**Kick-off: 10 Gb/s short-reach SFP+ optical transceiver**

Network-switch operators need a module that joins a port to duplex multimode fibre (850 nm), and that a technician can swap by hand with the switch running. We plan 200,000 a year.

**Fixed interfaces (mm)**
- Cage (SFF-8432): 14 x 8.95 inside. Module 13.55 x 8.55, 47.5 from cage stop to rear; underside open for the last 10.4, 11.9 wide.
- The cage's sprung tongue locks on a post under the module: front face 2.45 to 2.65 behind the stop, at most 2.65 wide, 0.40 to 0.75 high. Whatever frees the tongue is at most 5.1 wide and reaches at most 0.85 behind the stop latched, 2.95 released.
- Grounding contacts at most 0.5 proud of the shell.
- Card edge (SFF-8431): 9.2 wide, 1.0 thick, 2.25 above the underside, ending 3.2 inside the rear.
- Duplex LC (IEC 61754-20): 6.25 apart, ports 4.65 to 4.75 wide behind the catch, optical plane 9.9 behind the catch.
- Ganged cages stand 14.25 apart.

**Targets**
- At most 12 mm ahead of the stop, release stowed and ports empty; 25 g.
- Insertion 18 N and extraction 12.5 N at most; latched, it holds 90 N.
- Release by finger, 10 N at most, no tool, and not with fibres plugged in.
- A fibre plug holds a 40 N pull.
- 3.3 V, 1 W at most, case 0 to 70 °C, no fan of its own.
- Radiated emissions to FCC Class B.
- Ports delivered covered against dust.
- Hardware other than optics, chips and board: under $2.00 a module.

**Means**
We assemble and test optics in house. Our suppliers offer turning and milling, injection and rubber moulding, rubber extrusion, metal injection moulding, pressure die casting, etching, stamping, deep drawing, wire forming, cold heading, plating, laser welding, and circuit board making and placement.

**Design reasoning**

Positions are in mm: y runs rearward from the cage stop, z up from the shell's underside.

## What the cage leaves us

The section and length are fixed, so the walls get what is left. The host's connector needs an opening 11.9 wide in a 13.55 shell: 0.825 a side at most, before draft. A solid block of this section would weigh 13.55 x 8.55 x 47.5 mm³ x 6.6 mg = 36 g in zinc, so 25 g means thin, hollow shells.

The loads are 90 N on the latch post, 40 N on one fibre plug's catch and 12.5 N on the handle.

## Where the optics sit

The LC catch lies 3.0 behind the nose's face, and the optical plane 9.9 behind the catch. With the whole receptacle ahead of the cage, the nose would be 12.9 long, over the 12 limit. I put the catch at y = -6.0 and the optical plane at 3.9, inside the cage. The nose is then 9.0 long.

## Choosing shell, release and shielding

| Choice | Option | Result |
|---|---|---|
| Shell | Milled aluminium | At 3 minutes a half, 400,000 halves take 20,000 machine hours a year; loses on the $2.00 aim |
| | Die-cast aluminium | Wants about 1 mm of wall; the bay leaves under 0.83 |
| | **Die-cast zinc** | Fills the 0.675 wall beside the bay |
| Split | Through the ports' axes | Port width and fibre position would depend on two castings |
| | **At the ports' floor, z = 1.955** | Port walls, catches and optical seats share one casting |
| Release | Push button or pull tab | Works with fibres in |
| | Bail with its own cam | Post and pivot are 10.6 apart; in a 90° swing the end of so long an arm moves 10.6 up or down, and there is no room for that |
| | **Bail pushing a slider** | The bar must sweep across the ports, so plugs block it |
| Cage contact | Conductive rubber ring | Rubs on the cage's edge at every insertion |
| | **Sprung steel collar** | Slides, and follows the cage's tolerance |

## Holding 90 N, and letting go

The post's front face is at 2.55. Its triangular root has (2.55 + 0.4)/2 x 2.6 = 3.84 mm², so 90 N gives 23 MPa of shear. The cover passes the load to two bosses of the body, 2.8 across and 0.55 high: 45/(2.8 x 0.55) = 29 MPa of bearing.

The bail turns 90° about y = -8.0, z = 0.3. Its crossbar starts 0.55 ahead of the pivot and ends 1.7 behind it, so the slider moves 2.25, from 0.70 to 2.95. Two 45° ramps, 1.0 deep, pass either side of the 0.65 post and push the tongue off.

The return spring has 11 coils of 0.3 wire, 1.7 mean diameter: 70,000 x 0.3⁴/(8 x 1.7³ x 11) = 1.3 N/mm. Pressed from 8.5 to 7.0 it gives 2.0 N latched, and 4.9 N released.

With some 6 N to lift the tongue, the finger needs about (4.9 + 6) x 1.8/9.3 = 2 N. The detent, 0.15 of bite under the bar, adds an estimated 4 to 5 N, to be tested.

The open bail is the handle. 12.5 N at mid-bar bends a strip 2.4 x 0.4 over 13: 320 MPa with rigid ends, 635 MPa with free ends. That calls for half-hard stainless, which yields at 760 MPa.

## Ports that must taper and still fit

A casting needs draft, but the port may only vary from 4.65 to 4.75. Even 0.5° in one direction over the 9.9 from optical plane to catch would open it from 4.65 to 4.82. So each port is narrowest at a throat at y = -0.95. The front opens forward to 4.74 at the catch, formed by a slide; the rear opens down to the seam, to 4.73.

## Closing a 10 GHz box

At 10.3 GHz a wavelength is 29 mm, so I aim for contacts under 3 mm apart. The collar has six fingers on top, four on each side and two on either side of the tongue, at 1.7 to 2.1 pitch. They stand 0.48, 0.44 and 0.30 proud.

A side row is pressed in 0.21. With rigid roots that makes 6 N; the band gives behind the roots, so I expect about 4.5 N, to be tested.

The side seams are nearly a wavelength long, so each gets a conductive cord. A conductive silicone retainer closes the gap under the shield wall and presses both optical units up into their seats.

## Getting the heat out

The transceiver chip makes 0.55 W. Through a pad squeezed to 1.6 the drop is 0.55 x 0.0016/(3 x 25e-6) = 12 K to the body, which passes the heat to the cage. The pad also presses the board onto the cover's rails.

## Pieces and processes

| Piece | Material | Process and what it asks |
|---|---|---|
| Body | Zinc, nickel-plated | Die cast with port and side slides; draft; pin holes drilled |
| Cover | Zinc, nickel-plated | Die cast in two halves; open tray |
| Release slider | Zinc, nickel-plated | Die cast; 1° draft, 0.1 play |
| EMI collar | 301 spring stainless, 0.12 | Progressive die, then wrapped; one thickness |
| Bail | 304 half-hard, 0.4 | Stamped and folded; eyes drilled after folding |
| Pivot pins (2) | 304 | Cold headed, knurled |
| Return spring | Stainless spring wire | Coiled |
| Seam gaskets (2) | Conductive silicone | Extruded, cut; room in the groove |
| Optics retainer | Conductive silicone | Moulded; flat back |
| Thermal pad | Filled silicone | Die-cut from 2.0 sheet |
| Circuit board | FR4 | Etched; parts placed and reflowed |
| Dust plug | EPDM | Injection moulded; cored prongs, with drafted ridges on top |

Bought: transmitter and receiver units with flex tails, the transceiver chip, and two M1.4 x 2.5 thread-forming screws. Casting and strip work serve the cost aim; the only drilling in the metal parts is two holes in the body and two in the bail.

## Order of assembly

1. Solder chip and optical units to the board.
2. Stick the pad in the upturned body; lay in board and optics, then the retainer.
3. Glue the cords into the cover, hook it in at the rear, close it and drive the screws.
4. Slide in slider and spring from the front; the bail follows and pushes them home. Press in the pins.
5. Spring the collar over the neck and press its six tabs into their pockets.
6. Test, then fit the dust plug.

## Check against the brief

| Target | Verdict |
|---|---|
| Section, length, rear opening | Met: 13.55 x 8.55 x 47.5; 10.4 long, 11.9 at its narrowest |
| Post | Met: 2.55 behind the stop, 0.65 high and 2.55 wide. At the full 2.65 any casting over nominal would break the limit; the 0.10 left covers 0.05 of casting tolerance and 2 x 0.01 of nickel |
| Release reach | Met: 4.8 wide, 0.70 latched. Met at nominal only: 2.95 released, the limit itself; the ramps must move forward to make room for nickel and tolerances |
| Contacts 0.5 proud | Met at nominal only: 0.48, with only 0.02 for the forming tolerance; the top fingers must be lowered to make room for it |
| Card edge | Met: 9.2 x 1.0, at 2.25, 3.2 inside; the staggered contacts for live swapping are not in the model yet |
| LC ports | Met at nominal: 6.25 apart, plane at 9.9. Width missed: 4.65 to 4.74 as cast, but 2 x 0.01 of nickel leaves 4.63 at the throat; it needs a wider throat and less draft |
| 14.25 spacing | Met: 13.9 over the pin heads |
| 12 mm ahead | Met: 10.0 at the bail's tab |
| 25 g | Met: about 21 g |
| 18 N in, 12.5 N out | To be tested |
| Hold 90 N | Met by calculation in post and bosses: 23 MPa of shear and, should one boss take it all, 58 of bearing, against about 210 for either in zinc; to be tested in a cage |
| Release 10 N | Estimated under 7 N; to be tested |
| No release with fibres in | Plugs stop the bar about halfway, but at 45° the slider has already moved 1.36 of its 2.25; whether the tongue still holds there must be worked out, then tested |
| 40 N on a plug | To be tested; each of the two catch lands bends at 20 x 0.55/(1.1 x 1.1²/6) = 50 MPa, but the thin wall beside the latch window is not worked out, and must be before release |
| 1 W, 70 °C | Estimated 0.8 W; to be tested, with the chip at 70 + 12 = 82 °C held against its rating |
| FCC Class B | To be tested |
| Ports covered | Met at nominal: the plug's hollow prongs cover the barrels' mouths, and a ridge on each fills the latch passage above, which a plain prong would leave open, 1.1 high. The ridge clears the passage's roof by 0.05 at its root and, drafted 0.5° over 10.75, by 0.05 + 0.09 = 0.14 at its end; its sides clear by 0.15 at most. Its fit, and any extra pull to draw the plug, have to be tested |
| 200,000 a year | Suits the processes chosen |
| $2.00 | Not costed; needs quotes for every piece |

Weak spots still open:
- The tongue needs a 6 mm gap between the low fingers, twice my contact spacing; its leak has to be calculated.
- The hook's 0.08 play can cut the cords' squeeze from 30% to 14% at the rear; if they conduct too little there, the cord must be thicker and its groove, already some 88% full, wider.
- The collar's roots may see about 1,050 MPa in the smallest cages, an estimate to be tested. Full-hard 301 yields at about 965, so a harder temper must be specified or the fingers lowered.
- The bail has no detent when open; whether it stays down in the hand has to be tried.

design.py (build123d, millimetres) builds the pieces and their assembly, and ends with product, the parts list, where each made piece names the folder of its shop programs. Its other words: bodies: what moves as one, the first standing still; joins: how the copies of a body hold; joints: a tree, each at 0 in the pose drawn; after: joints that move first; holds_by: the pair that keeps a setting, or hand, or load; loose: taken away before the rest moves; flexible: thin and springy; stops: copies that meet at the end of a range; followers: pushed along until they touch; springs: their two ends; order: each copy with the way it comes from, and how far; show: about six seconds of the product at work; stands: false if it is held, hung or bolted down; set: formed after fitting; bends: pressed aside as the other moves; part_of: the larger machine; in_place: wound, tied or threaded where it sits; yearly: how many are made in a year; spec: the ratings, loads, sizes and flows of such a product; turn: leaves its place by turning; tools: tool points with their payload.

FILE: design.py
"""10G SFP+ SR optical transceiver. x across, y from the cage stop toward the tail, z up from the shell's underside."""

from math import cos, radians, sin

from build123d import *


# Shell: SFP+ module, SFF-8432
WIDTH, HEIGHT, LENGTH, EDGE_R = 13.55, 8.55, 47.5, 0.2
TOP_TAPER_Y, TAIL_TOP, LOW_TAPER_Y, TAIL_LOW = 41.7, 7.7, 43.5, 0.9
PANEL_END, PANEL_TOP, PANEL_DEPTH = 35.5, 7.6, 0.1
HOOK_Y, HOOK_L, HOOK_Z, HOOK_GAP, HOOK_R = 36.1, 1.0, 1.15, 0.25, 0.3
HOOK_PLAY = 0.08  # under the cover's hook, with room for both shells' plating
BAY_Y, BAY_W, BAY_TOP, BAY_DRAFT = HOOK_Y + HOOK_L, 12.2, 5.5, 1.5  # opening for the host's connector, 11.9 wide at its top
BAY_LEAD = 1.1  # 45 degree lead-in behind the cover, for the cage's tongue
POST_Y, POST_W, POST_L, POST_H = 2.55, 2.55, 2.6, 0.65  # latch post; the cage allows 2.65 of width, casting scatter and plating included
ROOM_W, ROOF, FLOOR, WALL, DRAFT = 11.9, 7.5, 0.8, 0.9, 2
GASKET_D, GASKET_X, GASKET_Y, GASKET_L, GROOVE_W, GROOVE_DEPTH = 0.5, 6.15, 9.7, 25.5, 0.65, 0.35  # a cord in each side seam
LABEL_Y, LABEL_W, LABEL_L, LABEL_DEPTH = 23, 10.5, 22, 0.1
PLAY, SEAM_GAP = 0.1, 0.05

# Nose
NOSE_W, NOSE_TOP, NOSE_LOW, CHIN = 13.7, 9.4, -1.9, -0.35
SHOULDER_TOP_Y, SHOULDER_LOW_Y = -4.9, -5.5
STEP_Y, STEP_R = -0.9, 0.8
SNOUT_W, FRONT_Y, BROW_Y, SCOOP_Z, SCOOP_R = 12.3, -9.0, -7.1, 6.1, 1.4
GRIP_Y, GRIP_Z, GRIP_PITCH, GRIP_L, GRIP_W, GRIP_SLOPE, MARK_DEPTH, MARK_DRAFT = -4.4, 5.95, 2.1, 3.7, 1.0, 4, 0.2, 20
ARROW_X, ARROW_Y, ARROW_W, ARROW_L = 2.75, -1.5, 1.9, 1.6

# Ports: LC duplex receptacle, IEC 61754-20
PORT, PORT_PITCH, AXIS_Z, FERRULE_REACH = 4.69, 6.25, 4.3, 9.9
PORT_MIN, PORT_DRAFT = 4.65, 0.5  # behind the catch the drafted walls stay within the standard's 4.65 to 4.75
THROAT_Y = STEP_Y - SEAM_GAP  # the body's floor ends here: the ports open out to the front before it, and to the seam behind it
CATCH_Y, CATCH_TOP, CATCH_LEAD, NECK_SLOT = -6.0, 9.1, 0.5, 2.5
WINDOW_X, WINDOW_Y = (0.3, (PORT_PITCH + PORT) / 2), -2.85  # out to the port's wall, so that both ears of the plug's latch can rise
LATCH_H, LATCH_SLOT, GUIDE_Y, GUIDE_LEAD = 1.1, 3.5, -3.6, 0.8  # ledges that guide the plug before its ferrule meets the barrel
OPTICAL_Y = CATCH_Y + FERRULE_REACH
SEAM, LEDGE = AXIS_Z - PORT / 2, AXIS_Z + PORT / 2
LATCH_TOP = LEDGE + LATCH_H
PORTS = [(side * PORT_PITCH / 2, AXIS_Z) for side in (-1, 1)]

# EMI collar, SFF-8432, for a cage of 14 x 8.95: no finger stands over 0.5 proud of the shell, and each side presses with 4 N or more
STRIP, COLLAR_R, COLLAR_BEND_R, COLLAR_END = 0.12, 0.48, 0.6, 9.35
SLOT_END, ROOT_Y, CREST_Y, TIP_Y, CREST_R, TIP_R, FINGER_GAP = 3.95, 3.85, 1.2, 0.2, 1.2, 0.3, 0.25
TOP_ROW, SIDE_ROW = (6, 2.1, 0.55), (4, 1.9, 0.49)  # fingers: count, pitch, rise
LOW_ROW, FLANGE_X, FLANGE_FINGER = (2, 1.7, 0.32), 2.9, 1.7  # the band's ends under the cover, either side of the cage's tongue
TIP_GROOVE_L, TIP_GROOVE_DEPTH = 1.2, 0.45  # the tips dip into it when the cage presses the fingers
TAB_X, TAB_Y, TAB_W, TAB_L, TAB_WINDOW, TAB_ANGLE, POCKET_L, POCKET_DEPTH = 4.5, 5.75, 1.6, 0.9, 1.3, 22, 1.1, 0.33
FLANGE_TAB = (4.5, 7.5)  # x, y; it points outward, and hooks the band's end into the cover
NECK_L = COLLAR_END + SEAM_GAP
BAND_X, BAND_LOW, BAND_TOP = (WIDTH - STRIP) / 2, STRIP / 2, HEIGHT - STRIP / 2
TABS = [place for way in (-1, 1) for place in (Pos(way * TAB_X, TAB_Y, BAND_TOP), Pos(way * BAND_X, TAB_Y, HEIGHT / 2) * Rot(Y=way * 90),
                                               Pos(way * FLANGE_TAB[0], FLANGE_TAB[1], BAND_LOW) * Rot(Y=180) * Rot(Z=-way * 90))]

# Bail and its pivots
SHEET, BAIL_W, BAR_Y, SWING = 0.4, 13.4, (-8.8, -6.4), 90
PIVOT_Y, PIVOT_Z, EYE_D, EAR_R = -8.0, 0.3, 1.1, 1.1
LEG_FRONT, LEG_REAR, LEG_LOW, LEG_KNEE_Z, HEEL_R = -9.4, -6.2, -0.6, 6.0, 1.5
CAM_Y, CAM_GAP, FOOT_X, FOOT_Y = -8.55, 0.2, 3.8, (-9.2, -7.25)  # the crossbar's rear edge, and its wider feet
LIFT_W, LIFT_L, LIFT_ANGLE, LIFT_R = 1.8, 0.7, 40, 0.4
DIMPLE_D, DIMPLE_H, RECESS_H = 0.5, 0.25, 0.1
DETENT_W, DETENT_H, DETENT_RAMP, DETENT_LEAD = 1.2, 0.15, 0.5, 0.45  # the dimple clicks over this ridge, and the bar bows
BAR_RECESS = (3.2, 3.9, 1.3)  # centre, length, width; clear of the bends
LEG_RECESS = (-7.85, 5.1, 6.4, 0.9, 86)  # y, z, length, width, angle; straight
PIN_HEAD_D, PIN_HEAD_H, PIN_D, JOURNAL_L = 1.4, 0.15, 1.0, 0.65
KNURL_D, SHANK_L = 1.06, 1.9  # the shank over its knurl's crests; it is pressed down to the floor of its hole
BAR_TOP, BAR_MID, LIFT_ROOT = NOSE_TOP + SHEET, sum(BAR_Y) / 2, BAR_Y[0] - 0.5
LEG = [(FOOT_Y[0], LEG_LOW), (FOOT_Y[1], LEG_LOW), (LEG_REAR, PIVOT_Z), (BAR_Y[1], LEG_KNEE_Z), (BAR_Y[1], NOSE_TOP - SHEET),
       (BAR_Y[0], NOSE_TOP - SHEET), (LEG_FRONT, LEG_KNEE_Z), (LEG_FRONT, PIVOT_Z)]
CAM_Z = LEG_LOW - 2 * SHEET
STOP_Y, STOP_Z = -5.8, PIVOT_Z + FOOT_Y[1] - PIVOT_Y  # the notch in the body where the open bail's feet stop
STROKE = (PIVOT_Y - CAM_Y) + (PIVOT_Z - CAM_Z)

# Release slider (SFF-8432 ramp), spring and screws
SLIDER_W, SLIDER_LOW, SLIDER_TOP, SLIDER_TIP, HEAD_W, HEAD_L = 4.8, -1.75, 0.95, 0.3, 6.8, 0.65
WING_W, WING_END, TROUGH_END, OVERTRAVEL = 6.0, -4.1, -2.5, 0.3
RAMP_RELEASED_Y, RAMP_LOW = 2.95, -1.0
RAMP_Y, TRACK_TOP = RAMP_RELEASED_Y - STROKE, SLIDER_TOP + PLAY
SPRING_D, SPRING_WIRE, SPRING_COILS, SPRING_FREE, LUG_W, LUG_LOW = 2.0, 0.3, 11, 8.5, 1.6, -0.8  # 2.0 N latched, 4.9 N released
SPRING_Y, SPRING_Z = CAM_Y + HEAD_L, SLIDER_TOP - SPRING_D / 2
SPRING_L = STEP_Y - SPRING_Y
SCREW_X, SCREW_Y, SCREW_D, SCREW_L, SCREW_HEAD_D, SCREW_HEAD_H, SCREW_PITCH = 4.6, -3.3, 1.4, 2.5, 2.5, 0.5, 0.3
BOSS_D, BOSS_H, PILOT_D, PILOT_DEPTH = 2.8, 0.55, 1.3, 2.2  # cored blind, under the ports' floors
SCREW_Z = NOSE_LOW + SCREW_HEAD_H
SCREWS = [(side * SCREW_X, SCREW_Y) for side in (-1, 1)]

# Optical units (LC TOSA and ROSA in TO-46 cans) and their seats
FERRULE_D, BARREL_D, BARREL_L, FLANGE_D, FLANGE_L = 1.25, 2.9, 4.0, 4.4, 0.75
NECK_D, NECK_END, SLEEVE_D, SLEEVE_END, CAN_D, HEADER_D, HEADER_Y = 3.0, 6.1, 5.2, 10.5, 4.7, 5.4, (12.1, 12.5)
LEAD_D, LEAD_L, LEAD_CIRCLE, CAN_ROOM_W = 0.45, 0.5, 2.54, 12.1
SADDLE_Y, SADDLE_GAP, THRUST_W, OPTICS_FLOOR, RETAINER_T, BLADE_TOP = (8.2, 9.4), 1.3, 10.6, 1.1, 0.5, 3.6
NECK_SQUEEZE, SLEEVE_SQUEEZE, WALL_SQUEEZE = 0.3, 0.1, 0.15  # of the retainer
FLEX_W, FLEX_T, FLEX_R, FLEX_TOP, FLEX_END = 4.6, 0.12, 0.6, 6.9, 16.3

# Circuit board (SFF-8431 card edge), chip and pad
BOARD_Z, BOARD_T, BOARD_W, BOARD_Y = 2.25, 1.0, 11.5, (14.6, LENGTH - 3.2)
CARD_W, CARD_Y, CARD_BEVEL = 9.2, 37.6, 0.3
CLAMP_X, CLAMP_YS, CLAMP_L = 5.1, (21.0, 34.6), 1.6
KEY_Y, KEY_L, NOTCH_X, NOTCH_L, NOTCH_R = 29.5, 1.5, 5.0, 1.7, 0.5
CHIP_Y, CHIP_W, CHIP_H, PAD_T, PAD_R, PAD_SQUEEZE = 23.7, 5.0, 0.9, 2.0, 0.5, 0.4
BOARD_TOP = BOARD_Z + BOARD_T

# Dust plug
PLUG_W, PLUG_Z, PLUG_Y, PLUG_R = 13.2, (-0.2, 7.0), (-12.7, -9.45), 0.25
PRONG_W, PRONG_END, PRONG_DRAFT, PRONG_BORE, PLUG_SKIN, WEB_END = 4.65, 1.5, 0.5, 3.2, 1.5, (-8.2, -7.5)
RIB_R, RIB_GRIP, RIB_END = 0.4, 0.15, -4.0  # only a short rib on each side of a prong grips the port, by 0.1 at its drafted mouth


def span(u0, u1, v0, v1, radius=0, mode=Mode.ADD):
    """A rectangle between these limits, in the open sketch."""
    with Locations(((u0 + u1) / 2, (v0 + v1) / 2)):
        if radius:
            RectangleRounded(abs(u1 - u0), abs(v1 - v0), radius, mode=mode)
        else:
            Rectangle(abs(u1 - u0), abs(v1 - v0), mode=mode)


def row(count, pitch):
    return [(k - (count - 1) / 2) * pitch for k in range(count)]


def across(y):
    """The section plane at y, drawn in x and z; its normal points to the front."""
    return Plane.XZ.offset(-y)


def side_edges(part):
    """The edges round both side faces."""
    faces = part.faces().sort_by(Axis.X)
    return faces[0].edges() + faces[-1].edges()


def shell_form():
    """The outside that body and cover share: tail, collar neck and nose."""
    with BuildPart() as tail:
        with BuildSketch(Plane.YZ):
            Polygon((NECK_L, 0), (LOW_TAPER_Y, 0), (LENGTH, TAIL_LOW), (LENGTH, TAIL_TOP), (TOP_TAPER_Y, HEIGHT), (NECK_L, HEIGHT), align=None)
        extrude(amount=WIDTH / 2, both=True)
        fillet([e for e in side_edges(tail) if e.center().Y > NECK_L + 1], EDGE_R)
    with BuildPart() as form:
        with BuildSketch(Plane.YZ):
            Polygon((0, NOSE_LOW), (0, NOSE_TOP), (SHOULDER_TOP_Y, NOSE_TOP), (SHOULDER_LOW_Y, CHIN), (SHOULDER_LOW_Y, NOSE_LOW), align=None)
        extrude(amount=NOSE_W / 2, both=True)
        fillet(side_edges(form), EDGE_R)
        for inset, front, rear in ((STRIP + TIP_GROOVE_DEPTH, 0, TIP_GROOVE_L), (STRIP, TIP_GROOVE_L, NECK_L)):
            with BuildSketch(across(rear)):
                span(inset - WIDTH / 2, WIDTH / 2 - inset, inset, HEIGHT - inset, COLLAR_R)
            extrude(amount=rear - front)
        with BuildSketch(*[place * Pos(Z=-STRIP / 2) for place in TABS]):  # pockets, on whose end walls the collar's tabs bear
            span(-TAB_W / 2 - FINGER_GAP, TAB_W / 2 + FINGER_GAP, -POCKET_L, 0)
        extrude(amount=-POCKET_DEPTH, mode=Mode.SUBTRACT)
        add(tail.part)
    return form.part


def cover_zone(gap=0):
    """All that lies under the seam, from the chin to the hook; the body keeps a gap at the upright faces, and play under the hook."""
    front, rear, tip = SHOULDER_LOW_Y - 1, HOOK_Y + HOOK_GAP * bool(gap), HOOK_Y + HOOK_L + 2 * gap
    ledge = HOOK_Z - HOOK_PLAY * bool(gap)
    with BuildPart() as zone:
        with BuildSketch(Plane.YZ) as seam:
            Polygon((front, NOSE_LOW - 1), (rear, NOSE_LOW - 1), (rear, ledge), (tip, ledge), (tip, SEAM + 4 * gap), (HOOK_Y, SEAM),
                    (STEP_Y - gap, SEAM), (STEP_Y - gap, CHIN), (front, CHIN), align=None)
            fillet(seam.vertices().sort_by_distance((STEP_Y, CHIN))[0], STEP_R + gap)
            if not gap:
                fillet(seam.vertices().sort_by_distance((tip, HOOK_Z))[0], HOOK_R)
        extrude(amount=NOSE_W, both=True)
    return zone.part


def snout():
    """The narrow front of the nose, which the bail straddles."""
    with BuildPart() as part:
        with BuildSketch(Plane.YZ) as side:
            Polygon((SHOULDER_TOP_Y, CHIN), (SHOULDER_TOP_Y, NOSE_TOP), (BROW_Y, NOSE_TOP), (BROW_Y, SCOOP_Z), (FRONT_Y, SCOOP_Z), (FRONT_Y, PIVOT_Z),
                    (PIVOT_Y + EAR_R, PIVOT_Z), (PIVOT_Y + EAR_R, STOP_Z), (STOP_Y, STOP_Z), (STOP_Y, CHIN), align=None)
            fillet(side.vertices().sort_by_distance((BROW_Y, SCOOP_Z))[0], SCOOP_R)
            with Locations((PIVOT_Y, PIVOT_Z)):
                Circle(EAR_R)
            span(FRONT_Y - 1, FRONT_Y, NOSE_LOW, SCOOP_Z, mode=Mode.SUBTRACT)
        extrude(amount=SNOUT_W / 2, both=True)
        fillet(part.edges().filter_by(Axis.Y).group_by(Axis.Z)[-1], SHEET)
        with BuildSketch(Plane.YZ):  # the bar swings in over this slope, and stops at its top
            Polygon((BROW_Y, CATCH_TOP), (BAR_Y[1], NOSE_TOP), (BROW_Y, NOSE_TOP), align=None)
        extrude(amount=SNOUT_W, both=True, mode=Mode.SUBTRACT)
    return part.part


def detent():
    """A beak on the wall between the ports, under the bar; the dimple sits in its notch"""
    seat, front, rear = NOSE_TOP - DIMPLE_H, BAR_MID - DIMPLE_D / 2, BAR_MID + DIMPLE_D / 2
    crest, tip = seat + DETENT_H, front - DETENT_RAMP - DETENT_LEAD
    with BuildPart() as beak:
        with BuildSketch(Plane.YZ):
            Polygon((BROW_Y, LATCH_TOP + CATCH_LEAD / 2), (BROW_Y + CATCH_LEAD, LATCH_TOP + CATCH_LEAD / 2), (BROW_Y + CATCH_LEAD, crest), (rear + DETENT_H, crest),
                    (rear, seat), (front, seat), (front - DETENT_RAMP, crest), (tip, CATCH_TOP), (tip, CATCH_TOP - SHEET), align=None)
        extrude(amount=DETENT_W / 2, both=True)
    return beak.part


def port_cores():
    """The fronts of both LC ports with the passages for the plugs' latches, drafted toward the mouth."""
    mouth = FRONT_Y - 1
    with BuildPart() as cores:
        with BuildSketch(across(THROAT_Y)):
            for x, _ in PORTS:
                span(x - PORT_MIN / 2, x + PORT_MIN / 2, SEAM, NOSE_TOP)
        extrude(amount=THROAT_Y - mouth, taper=-PORT_DRAFT)
        with BuildSketch(Plane.YZ):  # the ears' passage, with lead-ins under the catches and under the guide ledges
            Polygon((mouth, 0), (THROAT_Y, 0), (THROAT_Y, LEDGE), (GUIDE_Y + GUIDE_LEAD, LEDGE), (GUIDE_Y, LEDGE + GUIDE_LEAD), (GUIDE_Y, LATCH_TOP),
                    (BROW_Y + CATCH_LEAD, LATCH_TOP), (BROW_Y, LATCH_TOP + CATCH_LEAD), (mouth, LATCH_TOP + CATCH_LEAD), align=None)
        extrude(amount=NOSE_W, both=True, mode=Mode.INTERSECT)
        with BuildSketch(Plane.XY.offset(LEDGE)), Locations([(x, GUIDE_Y) for x, _ in PORTS]):  # the latch's passage between the ledges
            Trapezoid(LATCH_SLOT + 2 * PLAY, THROAT_Y - GUIDE_Y, 90 - DRAFT, align=(Align.CENTER, Align.MIN))
        extrude(amount=LATCH_H)
    return cores.part


def port_rears():
    """The rears of both ports and latch passages, drafted toward the seam; the cover is their floor."""
    with BuildPart() as rears:
        for top, width, end, draft in ((LEDGE, PORT_MIN, OPTICAL_Y, PORT_DRAFT), (LATCH_TOP, LATCH_SLOT, OPTICAL_Y - FLANGE_L, DRAFT)):
            with BuildSketch(Plane.XY.offset(top)):
                for x, _ in PORTS:
                    span(x - width / 2, x + width / 2, THROAT_Y, end)
            extrude(amount=SEAM - top, taper=-draft)
        split(bisect_by=across(THROAT_Y), keep=Keep.BOTTOM)
    return rears.part

def body_casting():
    with BuildPart() as body:
        add(shell_form())
        add(cover_zone(SEAM_GAP), mode=Mode.SUBTRACT)
        add(snout())
        # room for optics and board, and the connector bay behind the shield wall
        with BuildSketch(Plane.XY.offset(SEAM)):
            span(-ROOM_W / 2, ROOM_W / 2, NECK_END - 3 * PLAY, HOOK_Y, 0.6)
        extrude(amount=ROOF - SEAM, taper=DRAFT, mode=Mode.SUBTRACT)
        fillet(body.faces(Select.LAST).filter_by(Plane.XY).sort_by(Axis.Z)[-1].edges(), 0.35)
        with BuildSketch(Plane.XY.offset(SEAM)):  # the cans carry signal ground, and must not touch the shell
            span(-CAN_ROOM_W / 2, CAN_ROOM_W / 2, SLEEVE_END, BOARD_Y[0], 0.6)
        extrude(amount=AXIS_Z + SADDLE_GAP - SEAM, taper=DRAFT / 2, mode=Mode.SUBTRACT)
        with BuildSketch(Plane.XY):
            span(-BAY_W / 2, BAY_W / 2, BAY_Y, LENGTH + 1)
        extrude(amount=BAY_TOP, taper=BAY_DRAFT, mode=Mode.SUBTRACT)
        with BuildSketch(Plane.XY):
            span(-BAY_W / 2, BAY_W / 2, HOOK_Y - 2, BAY_Y + 1)
        extrude(amount=BOARD_TOP + 2 * PLAY, taper=BAY_DRAFT, mode=Mode.SUBTRACT)
        with BuildSketch(Plane.XY.offset(BAY_TOP)):
            span(WALL / 2, CLAMP_X + WALL / 2, BAY_Y + WALL / 2, LENGTH - WALL, 0.6)
            mirror(about=Plane.YZ)
        extrude(amount=TAIL_TOP - WALL + PLAY - BAY_TOP, taper=DRAFT, mode=Mode.SUBTRACT)
        # board ledges, board keys, heat pedestal and optics saddle; the pad presses the board onto the cover
        with BuildSketch(Plane.XY.offset(BOARD_TOP + PLAY)):
            for y in CLAMP_YS:
                span(CLAMP_X, BAY_W / 2 + PLAY, y - CLAMP_L / 2, y + CLAMP_L / 2, 0.3)
            mirror(about=Plane.YZ)
        extrude(amount=ROOF - BOARD_TOP - PLAY, taper=-DRAFT)
        with BuildSketch(Plane.XY.offset(BOARD_Z + PLAY)):
            span(NOTCH_X + 2 * PLAY, BAY_W / 2 + PLAY, KEY_Y - KEY_L / 2, KEY_Y + KEY_L / 2, 0.3)
            mirror(about=Plane.YZ)
        extrude(amount=ROOF - BOARD_Z - PLAY, taper=-DRAFT)
        pedestal = BOARD_TOP + CHIP_H + PAD_T - PAD_SQUEEZE
        with BuildSketch(Plane.XY.offset(pedestal)), Locations((0, CHIP_Y)):
            RectangleRounded(CHIP_W + 0.6, CHIP_W + 0.6, 0.4)
        extrude(amount=ROOF - pedestal, taper=-2 * DRAFT)
        seats = [(x, z - PLAY / 2) for x, z in PORTS]
        with BuildSketch(Plane.XY.offset(AXIS_Z + SADDLE_GAP)):
            span(-ROOM_W / 2, ROOM_W / 2, *SADDLE_Y)
        extrude(amount=ROOF - AXIS_Z - SADDLE_GAP, taper=-DRAFT)
        with BuildSketch(across(SLEEVE_END)), Locations(seats):
            Circle((SLEEVE_D + PLAY) / 2)
        extrude(amount=SLEEVE_END - NECK_END - 1, mode=Mode.SUBTRACT)
        # the shield wall fills the units' necks from flange to sleeve; pressed up into cradle and saddle, they lie on the ports' axes
        with BuildSketch(Plane.XY.offset(SEAM)):
            span(-THRUST_W / 2, THRUST_W / 2, NECK_END - 1, NECK_END, 0.2)
        extrude(amount=ROOF - SEAM, taper=-DRAFT / 4)
        with BuildSketch(across(NECK_END + 1)), Locations(seats):
            Circle((NECK_D + PLAY) / 2)
        extrude(amount=NECK_END + 1 - OPTICAL_Y, mode=Mode.SUBTRACT)
        with BuildSketch(Plane.XY.offset(AXIS_Z - PLAY / 2)):
            for x, _ in PORTS:
                span(x - (NECK_D + PLAY) / 2, x + (NECK_D + PLAY) / 2, OPTICAL_Y, NECK_END + 1)
        extrude(amount=-NECK_D, taper=-DRAFT / 2, mode=Mode.SUBTRACT)
        # slider track, open to the front, and the screw bosses
        with BuildSketch(Plane.XY.offset(TRACK_TOP)):
            span(-HEAD_W / 2 - PLAY, HEAD_W / 2 + PLAY, FRONT_Y - 1, SPRING_Y + STROKE + OVERTRAVEL)
            span(-WING_W / 2 - PLAY, WING_W / 2 + PLAY, FRONT_Y, 0)
        extrude(amount=NOSE_LOW - TRACK_TOP, taper=-DRAFT / 2, mode=Mode.SUBTRACT)
        with BuildSketch(Plane.XY.offset(CHIN)), Locations(SCREWS):
            Circle(BOSS_D / 2)
        extrude(amount=-BOSS_H)
        with BuildSketch(Plane.XY.offset(CHIN - BOSS_H)), Locations(SCREWS):
            Circle(PILOT_D / 2)
        extrude(amount=PILOT_DEPTH, taper=DRAFT / 2, mode=Mode.SUBTRACT)
        # ports, latch windows and catches
        add([port_cores(), port_rears()], mode=Mode.SUBTRACT)
        with BuildSketch(Plane.XY.offset(LATCH_TOP)) as windows:
            span(*WINDOW_X, CATCH_Y, WINDOW_Y)
            fillet(windows.vertices().group_by(Axis.Y)[-1], EDGE_R)
            span((PORT_PITCH - NECK_SLOT) / 2, (PORT_PITCH + NECK_SLOT) / 2, FRONT_Y, CATCH_Y)
            mirror(about=Plane.YZ)
        extrude(amount=NOSE_TOP - LATCH_TOP, taper=-DRAFT / 2, mode=Mode.SUBTRACT)
        with BuildSketch(Plane.XY.offset(CATCH_TOP)):
            span(-WINDOW_X[1], WINDOW_X[1], BROW_Y, CATCH_Y)
        extrude(amount=NOSE_TOP - CATCH_TOP, mode=Mode.SUBTRACT)
        add(detent())
        with BuildSketch(Plane.XY.offset(LATCH_TOP)):  # the tip groove opens into the latch passages
            span((PORT_PITCH - LATCH_SLOT) / 2, (PORT_PITCH + LATCH_SLOT) / 2, 0, TIP_GROOVE_L)
            mirror(about=Plane.YZ)
        extrude(amount=HEIGHT - LATCH_TOP, mode=Mode.SUBTRACT)
        # arrows: light out on the left, in on the right
        with BuildSketch(Plane.XY.offset(NOSE_TOP)) as arrows:
            for way in (-1, 1):
                with Locations(Location((way * ARROW_X, ARROW_Y), 90 - 90 * way)):
                    Polygon((-ARROW_W / 2, -ARROW_L / 2), (ARROW_W / 2, -ARROW_L / 2), (0, ARROW_L / 2), align=None)
            fillet(arrows.vertices(), 0.12)
        extrude(amount=-MARK_DEPTH, taper=MARK_DRAFT, mode=Mode.SUBTRACT)
        # grip grooves, which run out at their upper ends, and side panels
        for way in (-1, 1):
            floors = [Plane((way * NOSE_W / 2, GRIP_Y, GRIP_Z + z), (0, 1, -1), (way, 0, 0)).location for z in row(3, GRIP_PITCH)]
            with BuildSketch(*[floor * Rot(Y=GRIP_SLOPE) for floor in floors]):
                span(-GRIP_W / 2, GRIP_L, -GRIP_W / 2, GRIP_W / 2, 0.4)
            extrude(amount=2 * MARK_DEPTH, taper=-MARK_DRAFT, mode=Mode.SUBTRACT)
            with BuildSketch(Plane.YZ.offset(way * WIDTH / 2)):
                span(COLLAR_END, PANEL_END, SEAM, PANEL_TOP)
            extrude(amount=-way * PANEL_DEPTH, mode=Mode.SUBTRACT)
    return body.part


def make_body():
    with BuildPart() as body:
        add(body_casting())
        with Locations([Location((way * SNOUT_W / 2, PIVOT_Y, PIVOT_Z), (0, way * 90, 0)) for way in (-1, 1)]):
            Hole(PIN_D / 2, SHANK_L)
    return body.part


def make_cover():
    tray_end, rail = HOOK_Y - 3 * PLAY, GASKET_X - GROOVE_W / 2
    with BuildPart() as post:
        with BuildSketch(Plane.XY):
            Polygon((-POST_W / 2, POST_Y), (POST_W / 2, POST_Y), (0.2, POST_Y + POST_L), (-0.2, POST_Y + POST_L), align=None)
        extrude(amount=-POST_H)
        with BuildSketch(Plane.YZ):
            Polygon((POST_Y, -POST_H), (POST_Y + POST_L / 3, -POST_H), (POST_Y + POST_L, 0), (POST_Y, 0), align=None)
        extrude(amount=POST_W, both=True, mode=Mode.INTERSECT)
    with BuildPart() as cover:
        add(shell_form())
        add(cover_zone(), mode=Mode.INTERSECT)
        # land between the collar's ends, which carries the post
        with BuildSketch(Plane.XY):
            span(2 * PLAY - FLANGE_X, FLANGE_X - 2 * PLAY, TIP_GROOVE_L, NECK_L)
            span(-SLIDER_W / 2, SLIDER_W / 2, 0, TIP_GROOVE_L)
        extrude(amount=STRIP + TIP_GROOVE_DEPTH)
        add(post.part)
        # rear wall, which centres the cover in the bay, and its lead-in
        with BuildSketch(Plane.XY):
            span(PLAY - BAY_W / 2, BAY_W / 2 - PLAY, HOOK_Y, BAY_Y)
        extrude(amount=SEAM)
        with BuildSketch(Plane.YZ):
            Polygon((BAY_Y - BAY_LEAD, 0), (BAY_Y, 0), (BAY_Y, BAY_LEAD), align=None)
        extrude(amount=WIDTH, both=True, mode=Mode.SUBTRACT)
        # rails that carry the board and lap the seam, the tray, and the gaskets' grooves
        with BuildSketch(Plane.XY.offset(SEAM)):
            span(-rail, rail, BOARD_Y[0], tray_end - 1)
        extrude(amount=BOARD_Z - SEAM)
        for floor, front in ((OPTICS_FLOOR, OPTICAL_Y), (FLOOR, SADDLE_Y[1] + 2 * PLAY)):
            with BuildSketch(Plane.XY.offset(BOARD_Z)):
                span(-CLAMP_X, CLAMP_X, front, tray_end, 0.4)
            extrude(amount=floor - BOARD_Z, taper=DRAFT, mode=Mode.SUBTRACT)
        with BuildSketch(Plane.XY.offset(SEAM)):
            span(rail, rail + GROOVE_W, GASKET_Y - 2 * PLAY, GASKET_Y + GASKET_L + 2 * PLAY)
            mirror(about=Plane.YZ)
        extrude(amount=-GROOVE_DEPTH, taper=DRAFT, mode=Mode.SUBTRACT)
        # the slider's track runs on under the ports' floor, either side of the spring's lug and of the post
        with BuildSketch(Plane.XY.offset(TRACK_TOP)):
            span(0, SLIDER_W / 2 + PLAY, SHOULDER_LOW_Y, STEP_Y)
            span(LUG_W / 2, SLIDER_W / 2 + PLAY, STEP_Y, 0)
            span(POST_W / 2, SLIDER_W / 2 + PLAY, 0, RAMP_RELEASED_Y + OVERTRAVEL)
            mirror(about=Plane.YZ)
        extrude(amount=NOSE_LOW - TRACK_TOP, taper=-DRAFT / 2, mode=Mode.SUBTRACT)
        with BuildSketch(Plane.XY.offset(LUG_LOW)):
            span(-LUG_W, LUG_W, STEP_Y, 0)
        extrude(amount=NOSE_LOW - LUG_LOW, mode=Mode.SUBTRACT)
        # screw seats, sockets for the body's bosses, and the label's recess
        with Locations(Plane.XY.offset(CHIN)), Locations(SCREWS):
            CounterBoreHole(SCREW_D / 2 + PLAY, (BOSS_D + PLAY) / 2, BOSS_H)
        with BuildSketch(Plane.XY.offset(CHIN)), Locations(SCREWS[1]):  # one socket is a slot, for the castings' scatter
            SlotCenterToCenter(2 * PLAY, BOSS_D + PLAY)
        extrude(amount=-BOSS_H, mode=Mode.SUBTRACT)
        with BuildSketch(Plane.XY.offset(NOSE_LOW)), Locations(SCREWS):
            Circle(SCREW_HEAD_D / 2 + PLAY)
        extrude(amount=SCREW_HEAD_H, mode=Mode.SUBTRACT)
        with BuildSketch(Plane.XY), Locations((0, LABEL_Y)):
            RectangleRounded(LABEL_W, LABEL_L, 1)
        extrude(amount=LABEL_DEPTH, mode=Mode.SUBTRACT)
    return cover.part


def make_gasket():
    with BuildPart() as gasket:
        with BuildSketch(across(GASKET_L)):
            Circle(GASKET_D / 2)
        extrude(amount=GASKET_L)
    return gasket.part


def make_slider():
    """Its flat top runs under one unbroken roof, from the head to the tips."""
    wing = CHIN + PLAY
    with BuildPart() as slider:
        with BuildSketch(Plane.XY.offset(SLIDER_TOP)):
            span(-HEAD_W / 2, HEAD_W / 2, CAM_Y - PLAY, SPRING_Y)  # head, which the crossbar pushes
            span(-SLIDER_W / 2, SLIDER_W / 2, CAM_Y, RAMP_Y + PLAY)
            span(-POST_W / 2 - PLAY, POST_W / 2 + PLAY, TROUGH_END, RAMP_Y + PLAY, mode=Mode.SUBTRACT)  # fork round the post
        extrude(amount=SLIDER_LOW - SLIDER_TOP, taper=DRAFT / 2)
        with BuildSketch(Plane.YZ):  # wings, which ride on the cover
            Polygon((CAM_Y, wing), (WING_END - SLIDER_TIP, wing), (WING_END, wing + SLIDER_TIP), (WING_END, SLIDER_TOP), (CAM_Y, SLIDER_TOP), align=None)
        extrude(amount=WING_W / 2, both=True)
        with BuildSketch(Plane.YZ):  # cam face and ramps
            Polygon((CAM_Y, SLIDER_LOW), (TROUGH_END - PLAY, SLIDER_LOW), (TROUGH_END - PLAY, RAMP_LOW), (RAMP_Y + RAMP_LOW, RAMP_LOW), (RAMP_Y, 0),
                    (RAMP_Y, SLIDER_TOP - SLIDER_TIP), (RAMP_Y - SLIDER_TIP, SLIDER_TOP), (CAM_Y, SLIDER_TOP), align=None)
        extrude(amount=HEAD_W, both=True, mode=Mode.INTERSECT)
        with BuildSketch(across(0)), Locations((0, SLIDER_TOP)):  # the spring's trough
            Trapezoid(SPRING_D + 2 * PLAY, SPRING_D + PLAY / 2, 90 - DRAFT / 2, rotation=180, align=(Align.CENTER, Align.MIN))
        extrude(amount=-SPRING_Y, mode=Mode.SUBTRACT)
    return slider.part


def make_retainer():
    """Drawn unsqueezed: the cover presses it against the shield wall, and the optical units into their seats."""
    front, rear, blade = OPTICAL_Y + 2 * PLAY, NECK_END - 2 * PLAY, NECK_D / 2 + 1.5 * PLAY
    with BuildPart() as retainer:
        with BuildSketch(Plane.XY.offset(OPTICS_FLOOR)):
            span(-CLAMP_X, CLAMP_X, front, SADDLE_Y[1])
        extrude(amount=RETAINER_T)
        with BuildSketch(across(rear)):  # seal under the wall, with blades that fill the cradles
            span(-CLAMP_X, CLAMP_X, OPTICS_FLOOR, SEAM + WALL_SQUEEZE)
            for x, _ in PORTS:
                span(x - blade, x + blade, OPTICS_FLOOR, BLADE_TOP)
            with Locations([(x, z + NECK_SQUEEZE) for x, z in PORTS]):
                Circle(NECK_D / 2, mode=Mode.SUBTRACT)
        extrude(amount=rear - front)
        with BuildSketch(across(SADDLE_Y[1])):  # saddle under the sleeves
            span(-CLAMP_X, CLAMP_X, OPTICS_FLOOR, SEAM + WALL_SQUEEZE)
            with Locations([(x, z + SLEEVE_SQUEEZE) for x, z in PORTS]):
                Circle(SLEEVE_D / 2, mode=Mode.SUBTRACT)
        extrude(amount=SADDLE_Y[1] - SADDLE_Y[0])
    return retainer.part


def bent_strip(corners, thickness, *radii):
    """The side view of a strip whose middle runs through these corners; one inside radius for all bends, or one for each."""
    with BuildSketch() as strip:
        with BuildLine():
            bends = [r + thickness / 2 for r, _ in zip(radii * len(corners), corners[2:])]
            FilletPolyline(*corners, radius=bends) if bends else Line(*corners)
        trace(line_width=thickness)
    return strip.sketch


def tip_corners(part):
    """The two short edges at the front end of a strip."""
    return part.faces().sort_by(Axis.Y)[0].edges().sort_by(SortBy.LENGTH)[:2]


def emboss(length, width, radius, height):
    """A form sunk into the bail from z = 0: the bulge that it adds behind, and the hollow that it leaves."""
    with BuildPart() as hollow:
        with BuildSketch(Plane.XY.offset(-height)):
            Circle(radius) if length == 2 * radius else RectangleRounded(length, width, radius)
        extrude(amount=height, taper=-45)
    return Pos(Z=-SHEET) * hollow.part, hollow.part


def make_bail():
    x, low, top = (BAIL_W - SHEET) / 2, CAM_Z + SHEET / 2, BAR_TOP - SHEET / 2
    with BuildPart() as bail:
        # the strip, folded to a frame whose two ends form the crossbar
        with BuildSketch(across(LEG_REAR)):
            add(bent_strip([(CAM_GAP / 2, low), (x, low), (x, top), (-x, top), (-x, low), (-CAM_GAP / 2, low)], SHEET, SHEET))
        extrude(amount=LEG_REAR - LEG_FRONT)
        with BuildSketch(Plane.YZ) as side:
            Polygon(*LEG, align=None)
            fillet(side.vertices().sort_by_distance(LEG[2])[0], HEEL_R)
            span(*BAR_Y, NOSE_TOP - SHEET, BAR_TOP)
            span(*FOOT_Y, CAM_Z, LEG_LOW)
            with Locations((PIVOT_Y, PIVOT_Z)):
                Circle(EYE_D / 2, mode=Mode.SUBTRACT)
        extrude(amount=BAIL_W, both=True, mode=Mode.INTERSECT)
        with BuildSketch(Plane.XY.offset(CAM_Z)):  # room for the slider's head
            span(-FOOT_X, FOOT_X, CAM_Y, LEG_REAR, SHEET / 2)
        extrude(amount=SHEET, mode=Mode.SUBTRACT)
        # finger tab
        tip = (LIFT_ROOT - LIFT_L * cos(radians(LIFT_ANGLE)), top - LIFT_L * sin(radians(LIFT_ANGLE)))
        with BuildSketch(Plane.YZ):
            add(bent_strip([(BAR_Y[0], top), (LIFT_ROOT, top), tip], SHEET, SHEET))
        extrude(amount=LIFT_W / 2, both=True)
        fillet(tip_corners(bail), LIFT_R)
        # dimple, and the recesses of bar and legs
        bar_x, bar_l, bar_w = BAR_RECESS
        leg_y, leg_z, leg_l, leg_w, leg_angle = LEG_RECESS
        forms = [(Pos(0, BAR_MID, BAR_TOP), emboss(DIMPLE_D, DIMPLE_D, DIMPLE_D / 2, DIMPLE_H))]
        for way in (-1, 1):
            forms.append((Pos(way * bar_x, BAR_MID, BAR_TOP), emboss(bar_l, bar_w, 0.3, RECESS_H)))
            forms.append((Pos(way * BAIL_W / 2, leg_y, leg_z) * Rot(X=leg_angle - 90) * Rot(Y=way * 90), emboss(leg_l, leg_w, 0.4, RECESS_H)))
        for place, (bulge, hollow) in forms:
            add(place * bulge)
            add(place * hollow, mode=Mode.SUBTRACT)
    return bail.part


def finger_line(rise):
    return [(SLOT_END, 0), (ROOT_Y, 0), (CREST_Y, rise), (TIP_Y, 0)]


def finger(pitch, rise):
    with BuildPart() as part:
        with BuildSketch(Plane.YZ):
            add(bent_strip(finger_line(rise), STRIP, COLLAR_BEND_R, CREST_R))
        extrude(amount=(pitch - FINGER_GAP) / 2, both=True)
        fillet(tip_corners(part), TIP_R)
    return part.part

def make_collar(fitted=True):
    """Until it is fitted, the tabs lie flat."""
    half = [(FLANGE_X, BAND_LOW), (BAND_X, BAND_LOW), (BAND_X, BAND_TOP)]
    tab = [(0, 0), (-FINGER_GAP, 0), (-FINGER_GAP - TAB_L * cos(radians(TAB_ANGLE)), -TAB_L * sin(radians(TAB_ANGLE)))] if fitted else [(0, 0), (-FINGER_GAP - TAB_L, 0)]
    rows = [(Pos(0, 0, BAND_TOP), TOP_ROW)]
    for way in (-1, 1):
        rows += [(Pos(way * BAND_X, 0, HEIGHT / 2) * Rot(Y=way * 90), SIDE_ROW), (Pos(way * (FLANGE_X + FLANGE_FINGER), 0, BAND_LOW) * Rot(Y=180), LOW_ROW)]
    with BuildPart() as collar:
        with BuildSketch(across(COLLAR_END)):
            add(bent_strip(half + [(-u, v) for u, v in half[::-1]], STRIP, COLLAR_R))
        extrude(amount=COLLAR_END - SLOT_END)
        for face, (count, pitch, rise) in rows:
            one = finger(pitch, rise)
            add([face * Pos(u) * one for u in row(count, pitch)])
        with BuildSketch(*TABS):
            span(-TAB_W / 2 - FINGER_GAP, TAB_W / 2 + FINGER_GAP, -TAB_WINDOW, 0)
        extrude(amount=STRIP, both=True, mode=Mode.SUBTRACT)
        with BuildSketch(*[place * Plane.YZ.location for place in TABS]):
            add(bent_strip(tab, STRIP, COLLAR_BEND_R))
        extrude(amount=TAB_W / 2, both=True)
    return collar.part


def make_pivot_pin():
    """Along z, with the snout's side at z = 0."""
    with BuildPart() as pin:
        with BuildSketch(Plane.XZ) as half:
            span(0, KNURL_D / 2, -SHANK_L, 0)
            span(0, PIN_D / 2, 0, JOURNAL_L)
            span(0, PIN_HEAD_D / 2, JOURNAL_L, JOURNAL_L + PIN_HEAD_H)
            fillet(half.vertices().sort_by_distance((PIN_HEAD_D, JOURNAL_L + 1))[0], 0.1)
            chamfer(half.vertices().sort_by_distance((KNURL_D, -SHANK_L))[0], 0.15)
        revolve(axis=Axis.Z)
    return pin.part


def make_spring():
    with BuildPart() as spring:
        with BuildSketch():
            Circle(SPRING_D / 2)
            Circle(SPRING_D / 2 - SPRING_WIRE, mode=Mode.SUBTRACT)
        extrude(amount=SPRING_L)
    return spring.part


def make_screw():
    with BuildPart() as screw:
        Cylinder(SCREW_HEAD_D / 2, SCREW_HEAD_H, align=(Align.CENTER, Align.CENTER, Align.MIN))
        fillet(screw.edges().sort_by(Axis.Z)[-1], 0.2)
        Cylinder(SCREW_D / 2, SCREW_L, align=(Align.CENTER, Align.CENTER, Align.MAX))
        with BuildSketch(Plane.XY.offset(SCREW_HEAD_H)):  # size 00 cross recess
            Rectangle(1.5, 0.35)
            Rectangle(0.35, 1.5)
        extrude(amount=-0.45, mode=Mode.SUBTRACT)
    return screw.part


def make_optical_unit():
    """About the y axis: ferrule barrel, flange, neck, lens sleeve, can and leads."""
    mouth = OPTICAL_Y - BARREL_L
    with BuildPart() as unit:
        with BuildSketch(Plane.XY):
            for d, y0, y1 in ((BARREL_D, mouth, OPTICAL_Y), (FLANGE_D, OPTICAL_Y - FLANGE_L, OPTICAL_Y), (NECK_D, OPTICAL_Y, NECK_END + PLAY),
                              (SLEEVE_D, NECK_END + PLAY, SLEEVE_END), (CAN_D, SLEEVE_END, HEADER_Y[0]), (HEADER_D, *HEADER_Y)):
                span(0, d / 2, y0, y1)
            Polygon((0, mouth), (FERRULE_D / 2 + 0.3, mouth), (FERRULE_D / 2, mouth + 0.4), (FERRULE_D / 2, OPTICAL_Y), (0, OPTICAL_Y), align=None, mode=Mode.SUBTRACT)
        revolve(axis=Axis.Y)
        with BuildSketch(across(HEADER_Y[1])), PolarLocations(LEAD_CIRCLE / 2, 5, 90):
            Circle(LEAD_D / 2)
        extrude(amount=-LEAD_L)
    return unit.part


def make_flex():
    """From the can's leads, over in a loop, and down onto the board."""
    y, land = HEADER_Y[1] + FLEX_T / 2, BOARD_TOP + FLEX_T / 2
    back = y + 2 * FLEX_R + 3 * FLEX_T
    with BuildPart() as flex:
        with BuildSketch(Plane.YZ):
            add(bent_strip([(y, AXIS_Z - LEAD_CIRCLE * 0.8), (y, FLEX_TOP), (back, FLEX_TOP), (back, land), (FLEX_END, land)], FLEX_T, FLEX_R))
        extrude(amount=FLEX_W / 2, both=True)
        with BuildSketch(across(HEADER_Y[1])), Locations((0, AXIS_Z)), PolarLocations(LEAD_CIRCLE / 2, 5, 90):
            Circle(LEAD_D / 2 + 0.03)
        extrude(amount=-LEAD_L, mode=Mode.SUBTRACT)
    return flex.part


def board_outline():
    with BuildSketch() as outline:
        span(-BOARD_W / 2, BOARD_W / 2, BOARD_Y[0], CARD_Y)
        span(-CARD_W / 2, CARD_W / 2, CARD_Y, BOARD_Y[1])
        for way in (-1, 1):
            span(way * NOTCH_X, way * BOARD_W, KEY_Y - NOTCH_L / 2, KEY_Y + NOTCH_L / 2, mode=Mode.SUBTRACT)
        fillet([v for v in outline.vertices() if abs(v.X) < BOARD_W / 2 - PLAY and v.Y < BOARD_Y[1] - PLAY], NOTCH_R)
    return outline.sketch


def make_board():
    with BuildPart() as board:
        extrude(board_outline(), BOARD_T)
        chamfer(board.edges().filter_by(Axis.X).group_by(Axis.Y)[-1], CARD_BEVEL)
    return board.part


def make_chip():
    with BuildPart() as chip:
        Box(CHIP_W, CHIP_W, CHIP_H, align=(Align.CENTER, Align.CENTER, Align.MIN))
    return chip.part


def make_thermal_pad():
    with BuildPart() as pad:
        with BuildSketch():
            RectangleRounded(CHIP_W, CHIP_W, PAD_R)
        extrude(amount=PAD_T)
    return pad.part


def make_dust_plug():
    front, back = PLUG_Y
    with BuildPart() as plug:
        with BuildSketch(across(back)):
            span(-PLUG_W / 2, PLUG_W / 2, *PLUG_Z, 2 * PLUG_R)
        extrude(amount=back - front, taper=1)
        fillet(plug.edges().group_by(Axis.Y)[0], PLUG_R)
        with BuildSketch(across(back)), Locations(PORTS):
            RectangleRounded(PRONG_W, PRONG_W, 0.5)
        extrude(amount=back - PRONG_END, taper=PRONG_DRAFT)
        chamfer(plug.edges().group_by(Axis.Y)[-1], 0.25)
        for width, end in ((PRONG_W - PLAY, GUIDE_Y - PLAY), (LATCH_SLOT, PRONG_END - 2 * PLAY)):  # ridges that fill the latch passages, before and between the guide ledges
            with BuildSketch(across(back)):
                for x, _ in PORTS:
                    span(x - width / 2, x + width / 2, AXIS_Z, LATCH_TOP - PLAY / 2)
            extrude(amount=back - end, taper=PRONG_DRAFT)
        with BuildSketch(across(back)), Locations(PORTS), GridLocations(PORT + 2 * (RIB_GRIP - RIB_R), 0, 2, 1):
            Circle(RIB_R)
        extrude(amount=back - RIB_END)
        with Locations([(x, RIB_END, z) for x, z in PORTS]), GridLocations(PORT + 2 * (RIB_GRIP - RIB_R), 0, 2, 1):
            Cone(RIB_R, RIB_R / 4, 2 * RIB_R, rotation=(-90, 0, 0), align=(Align.CENTER, Align.CENTER, Align.MIN))
        with BuildSketch(Plane.YZ):  # web, which fills the scoop in the wall between the ports
            low, high = SCOOP_Z + PLAY / 2, AXIS_Z + PORT / 2
            Polygon((back, low), (WEB_END[0], low), (WEB_END[1], high), (back, high), align=None)
        extrude(amount=PORT_PITCH / 2, both=True)
        with BuildSketch(across(PRONG_END)), Locations(PORTS):
            Circle(PRONG_BORE / 2)
        extrude(amount=PRONG_END - front - PLUG_SKIN, taper=1, mode=Mode.SUBTRACT)
    return plug.part


UP = -NOSE_LOW  # the shell's underside over the floor
PLUG_OUT = 22  # clear of the open bail

if __name__ == "__main__":
    at = lambda x=0, y=0, z=0, turn=(0, 0, 0): Location((x, y, z + UP), turn)
    unit, flex, pin, screw, gasket = make_optical_unit(), make_flex(), make_pivot_pin(), make_screw(), make_gasket()
    assembly = Compound(children=[
        at() * make_body(),  # Body-1
        at() * make_cover(),  # Cover-1
        *[at(way * GASKET_X, GASKET_Y, SEAM - GROOVE_DEPTH + GASKET_D / 2) * gasket for way in (-1, 1)],  # Seam gasket
        at() * make_collar(),  # EMI collar-1
        at() * make_bail(),  # Bail-1
        *[at(way * SNOUT_W / 2, PIVOT_Y, PIVOT_Z, (0, way * 90, 0)) * pin for way in (-1, 1)],  # Pivot pin
        at() * make_slider(),  # Release slider-1
        at(0, SPRING_Y, SPRING_Z, (-90, 0, 0)) * make_spring(),  # Return spring-1
        *[at(x, y, SCREW_Z, (180, 0, 0)) * screw for x, y in SCREWS],  # Cover screw
        at() * make_retainer(),  # Optics retainer-1
        at(-PORT_PITCH / 2, 0, AXIS_Z) * unit,  # TOSA-1
        at(PORT_PITCH / 2, 0, AXIS_Z) * unit,  # ROSA-1
        *[at(x) * flex for x, _ in PORTS],  # Flex tail
        at(z=BOARD_Z) * make_board(),  # Circuit board-1
        at(0, CHIP_Y, BOARD_TOP) * make_chip(),  # Transceiver chip-1
        at(0, CHIP_Y, BOARD_TOP + CHIP_H) * make_thermal_pad(),  # Thermal pad-1
        at() * make_dust_plug(),  # Dust plug-1
    ])

product = {
    "name": "10G SFP+ SR optical transceiver",
    "yearly": 200000,
    "pieces": {
        "Body": {"folder": "body", "material": "zinc", "finish": "#dfe2ec nickel"},
        "Cover": {"folder": "cover", "material": "zinc", "finish": "#dfe2ec nickel"},
        "Seam gasket": {"folder": "seam_gasket", "material": "silicone", "finish": "#55585c rubber"},  # conductive, nickel-graphite filled, 45 Shore A
        "EMI collar": {"folder": "emi_collar", "material": "stainless spring steel 301", "finish": "#e2e5ee stainless steel", "flexible": True, "set": True},
        "Bail": {"folder": "bail", "material": "stainless steel 304", "finish": "#e2e5ee stainless steel", "flexible": True},  # half-hard strip, yield 760 MPa
        "Pivot pin": {"folder": "pivot_pin", "material": "stainless steel 304", "finish": "#e2e5ee stainless steel"},
        "Release slider": {"folder": "release_slider", "material": "zinc", "finish": "#dfe2ec nickel"},
        "Return spring": {"folder": "return_spring", "material": "stainless steel 304", "finish": "stainless steel"},
        "Optics retainer": {"folder": "optics_retainer", "material": "silicone", "finish": "#55585c rubber"},  # conductive, nickel-graphite filled, 60 Shore A
        "Circuit board": {"folder": "circuit_board", "material": "FR4", "finish": "green"},
        "Thermal pad": {"folder": "thermal_pad", "material": "silicone", "finish": "#8fa3b8 rubber"},  # soft ceramic-filled gap pad, 3 W/mK
        "Dust plug": {"folder": "dust_plug", "material": "rubber EPDM", "finish": "#1c1e2a rubber"},
        "Cover screw": {"bought": "thread-forming precision pan head screw M1.4 x 2.5, cross recess 00", "material": "steel", "finish": "nickel", "grams": 0.05,
                        "threads": [{"male": True, "d": SCREW_D, "pitch": -SCREW_PITCH, "from": [0, 0, 0], "to": [0, 0, -SCREW_L]}]},
        "TOSA": {"bought": "LC TOSA, 10 Gb/s 850 nm VCSEL with monitor photodiode, TO-46, 0.02 W", "material": "steel", "finish": "#c8862a plastic", "grams": 0.5},
        "ROSA": {"bought": "LC ROSA, 10 Gb/s 850 nm PIN photodiode with TIA, TO-46, 3.3 V 0.1 W", "material": "steel", "finish": "#c8862a plastic", "grams": 0.5},
        "Flex tail": {"bought": "TO-46 flex tail, 6 way, copper on polyimide, as sold on the TOSA and ROSA", "material": "copper", "finish": "#b5651d plastic", "grams": 0.02},
        "Transceiver chip": {"bought": "10 Gb/s VCSEL driver and limiting amplifier chip, QFN-32 5 x 5, 3.3 V 0.55 W", "finish": "black plastic", "grams": 0.07},
    },
    "bodies": {"shell": [], "bail": ["Bail-1"], "slider": ["Release slider-1", "Return spring-1"], "plug": ["Dust plug-1"]},
    "joins": [["Pivot pin-1", "Body-1", "press"], ["Pivot pin-2", "Body-1", "press"],
              ["EMI collar-1", "Body-1", "crimp"],  # its tabs are pressed home in their pockets
              ["Seam gasket-1", "Cover-1", "glue"], ["Seam gasket-2", "Cover-1", "glue"],  # with neutral-curing (alkoxy) conductive silicone adhesive
              ["TOSA-1", "Flex tail-1", "solder"], ["ROSA-1", "Flex tail-2", "solder"],
              ["Flex tail-1", "Circuit board-1", "solder"], ["Flex tail-2", "Circuit board-1", "solder"],
              ["Transceiver chip-1", "Circuit board-1", "solder"], ["Thermal pad-1", "Body-1", "glue"]],  # the pad sticks by its own tack
    "joints": [
        {"name": "plug", "type": "slide", "on": "shell", "moves": "plug", "at": [0, FRONT_Y, AXIS_Z + UP], "axis": [0, -1, 0], "range": [0, PLUG_OUT],
         "loose": True, "holds_by": ["Dust plug-1", "Body-1"]},
        {"name": "bail", "type": "hinge", "on": "shell", "moves": "bail", "at": [0, PIVOT_Y, PIVOT_Z + UP], "axis": [1, 0, 0], "range": [0, SWING], "after": {"plug": PLUG_OUT},
         "holds_by": ["Bail-1", "Body-1"]},
        {"name": "release", "type": "slide", "on": "shell", "moves": "slider", "at": [0, CAM_Y, SPRING_Z + UP], "axis": [0, 1, 0], "range": [0, STROKE]}],
    "stops": [{"joint": "bail", "at": 0, "between": ["Bail-1", "Body-1"]}, {"joint": "bail", "at": SWING, "between": ["Bail-1", "Body-1"]}],
    "followers": [{"joint": "release", "between": ["Release slider-1", "Bail-1"], "toward": -1}],
    "bends": [["Bail-1", "Body-1"]],  # the bar bows over the detent
    "springs": [{"copy": "Return spring-1", "from": ["slider", [0, SPRING_Y, SPRING_Z + UP]], "to": ["shell", [0, SPRING_Y + SPRING_L, SPRING_Z + UP]]}],
    "order": [
        {"put": ["Body-1"]},
        # the optical units come from their maker with the tails soldered on
        {"group": "transmitter", "steps": [{"put": ["TOSA-1"]}, {"put": ["Flex tail-1"], "from": [0, 1, 0], "travel": 6}]},
        {"group": "receiver", "steps": [{"put": ["ROSA-1"]}, {"put": ["Flex tail-2"], "from": [0, 1, 0], "travel": 6}]},
        {"group": "engine", "steps": [
            {"put": ["Circuit board-1"]},
            {"put": ["Transceiver chip-1"], "from": [0, 0, 1], "travel": 8},
            {"put": ["@transmitter"], "from": [0, 0, 1], "travel": 8},
            {"put": ["@receiver"], "from": [0, 0, 1], "travel": 8}]},
        {"put": ["Thermal pad-1"], "from": [0, 0, -1], "travel": 10},
        {"put": ["@engine"], "from": [0, 0, -1], "travel": 15},
        {"put": ["Optics retainer-1"], "from": [0, 0, -1], "travel": 10},
        {"group": "lid", "steps": [{"put": ["Cover-1"]}, {"put": ["Seam gasket-1", "Seam gasket-2"], "from": [0, 0, 1], "travel": 5}]},
        {"put": ["@lid"], "turn": {"at": [0, HOOK_Y, SEAM + UP], "axis": [1, 0, 0], "angle": 6}, "path": [[0, -1.2, -0.13], [0, 0, -10]]},
        {"put": ["Cover screw-1", "Cover screw-2"], "from": [0, 0, -1], "travel": 8},
        # the slider enters its closed track with the spring slack in its trough; the bail follows, and pushes it home
        {"group": "latch", "steps": [{"put": ["Release slider-1"]}, {"put": ["Return spring-1"], "from": [0, 0, 1], "travel": 5}]},
        {"put": ["@latch"], "from": [0, -1, 0], "travel": 12},
        {"put": ["Bail-1"], "from": [0, -1, 0], "travel": 10},
        {"put": ["Pivot pin-1"], "from": [-1, 0, 0], "travel": 6},
        {"put": ["Pivot pin-2"], "from": [1, 0, 0], "travel": 6},
        {"put": ["EMI collar-1"], "in_place": "opened"},  # its sides are sprung apart, pass the neck from above, and close into the recess
        {"put": ["Dust plug-1"], "from": [0, -1, 0], "travel": 16}],
    "show": [{"move": {"plug": PLUG_OUT}, "seconds": 1.2}, {"move": {"bail": SWING}, "seconds": 1.6}, {"move": {"bail": 0}, "seconds": 1.6}, {"move": {"plug": 0}, "seconds": 1.2}],
    "stands": False,
    "part_of": "network switch",
    "spec": {"size": [LENGTH - PLUG_Y[0], 14.4, BAR_TOP + UP], "grams": 21, "volts": 3.3, "watts": 0.8, "celsius": [0, 70],
             "mates": [["Body-1", "SFP module"], ["Body-1", "LC adapter"]],
             "swap": {"pull": [0, -1, 0], "grip": "Bail-1", "release": "bail", "tools": False},
             "work": [{"drive": "bail", "by": "finger", "out": "release", "travel": 2.1, "newtons": 6}],  # to lift the cage's tongue
             "loads": [{"on": "Cover-1", "newtons": 90, "way": [0, 1, 0], "at": [0, POST_Y, UP - POST_H / 2]},
                       {"on": "Bail-1", "newtons": 12.5, "way": [0, 0, 1], "at": [0, BAR_MID, NOSE_TOP + UP]},  # the pull along its legs
                       {"joint": "bail", "newtons": 12.5},  # the same force against its stops
                       {"on": "Body-1", "newtons": 40, "way": [0, -1, 0], "at": [0, CATCH_Y, LATCH_TOP + UP]}]},  # a pull on the fibres
}
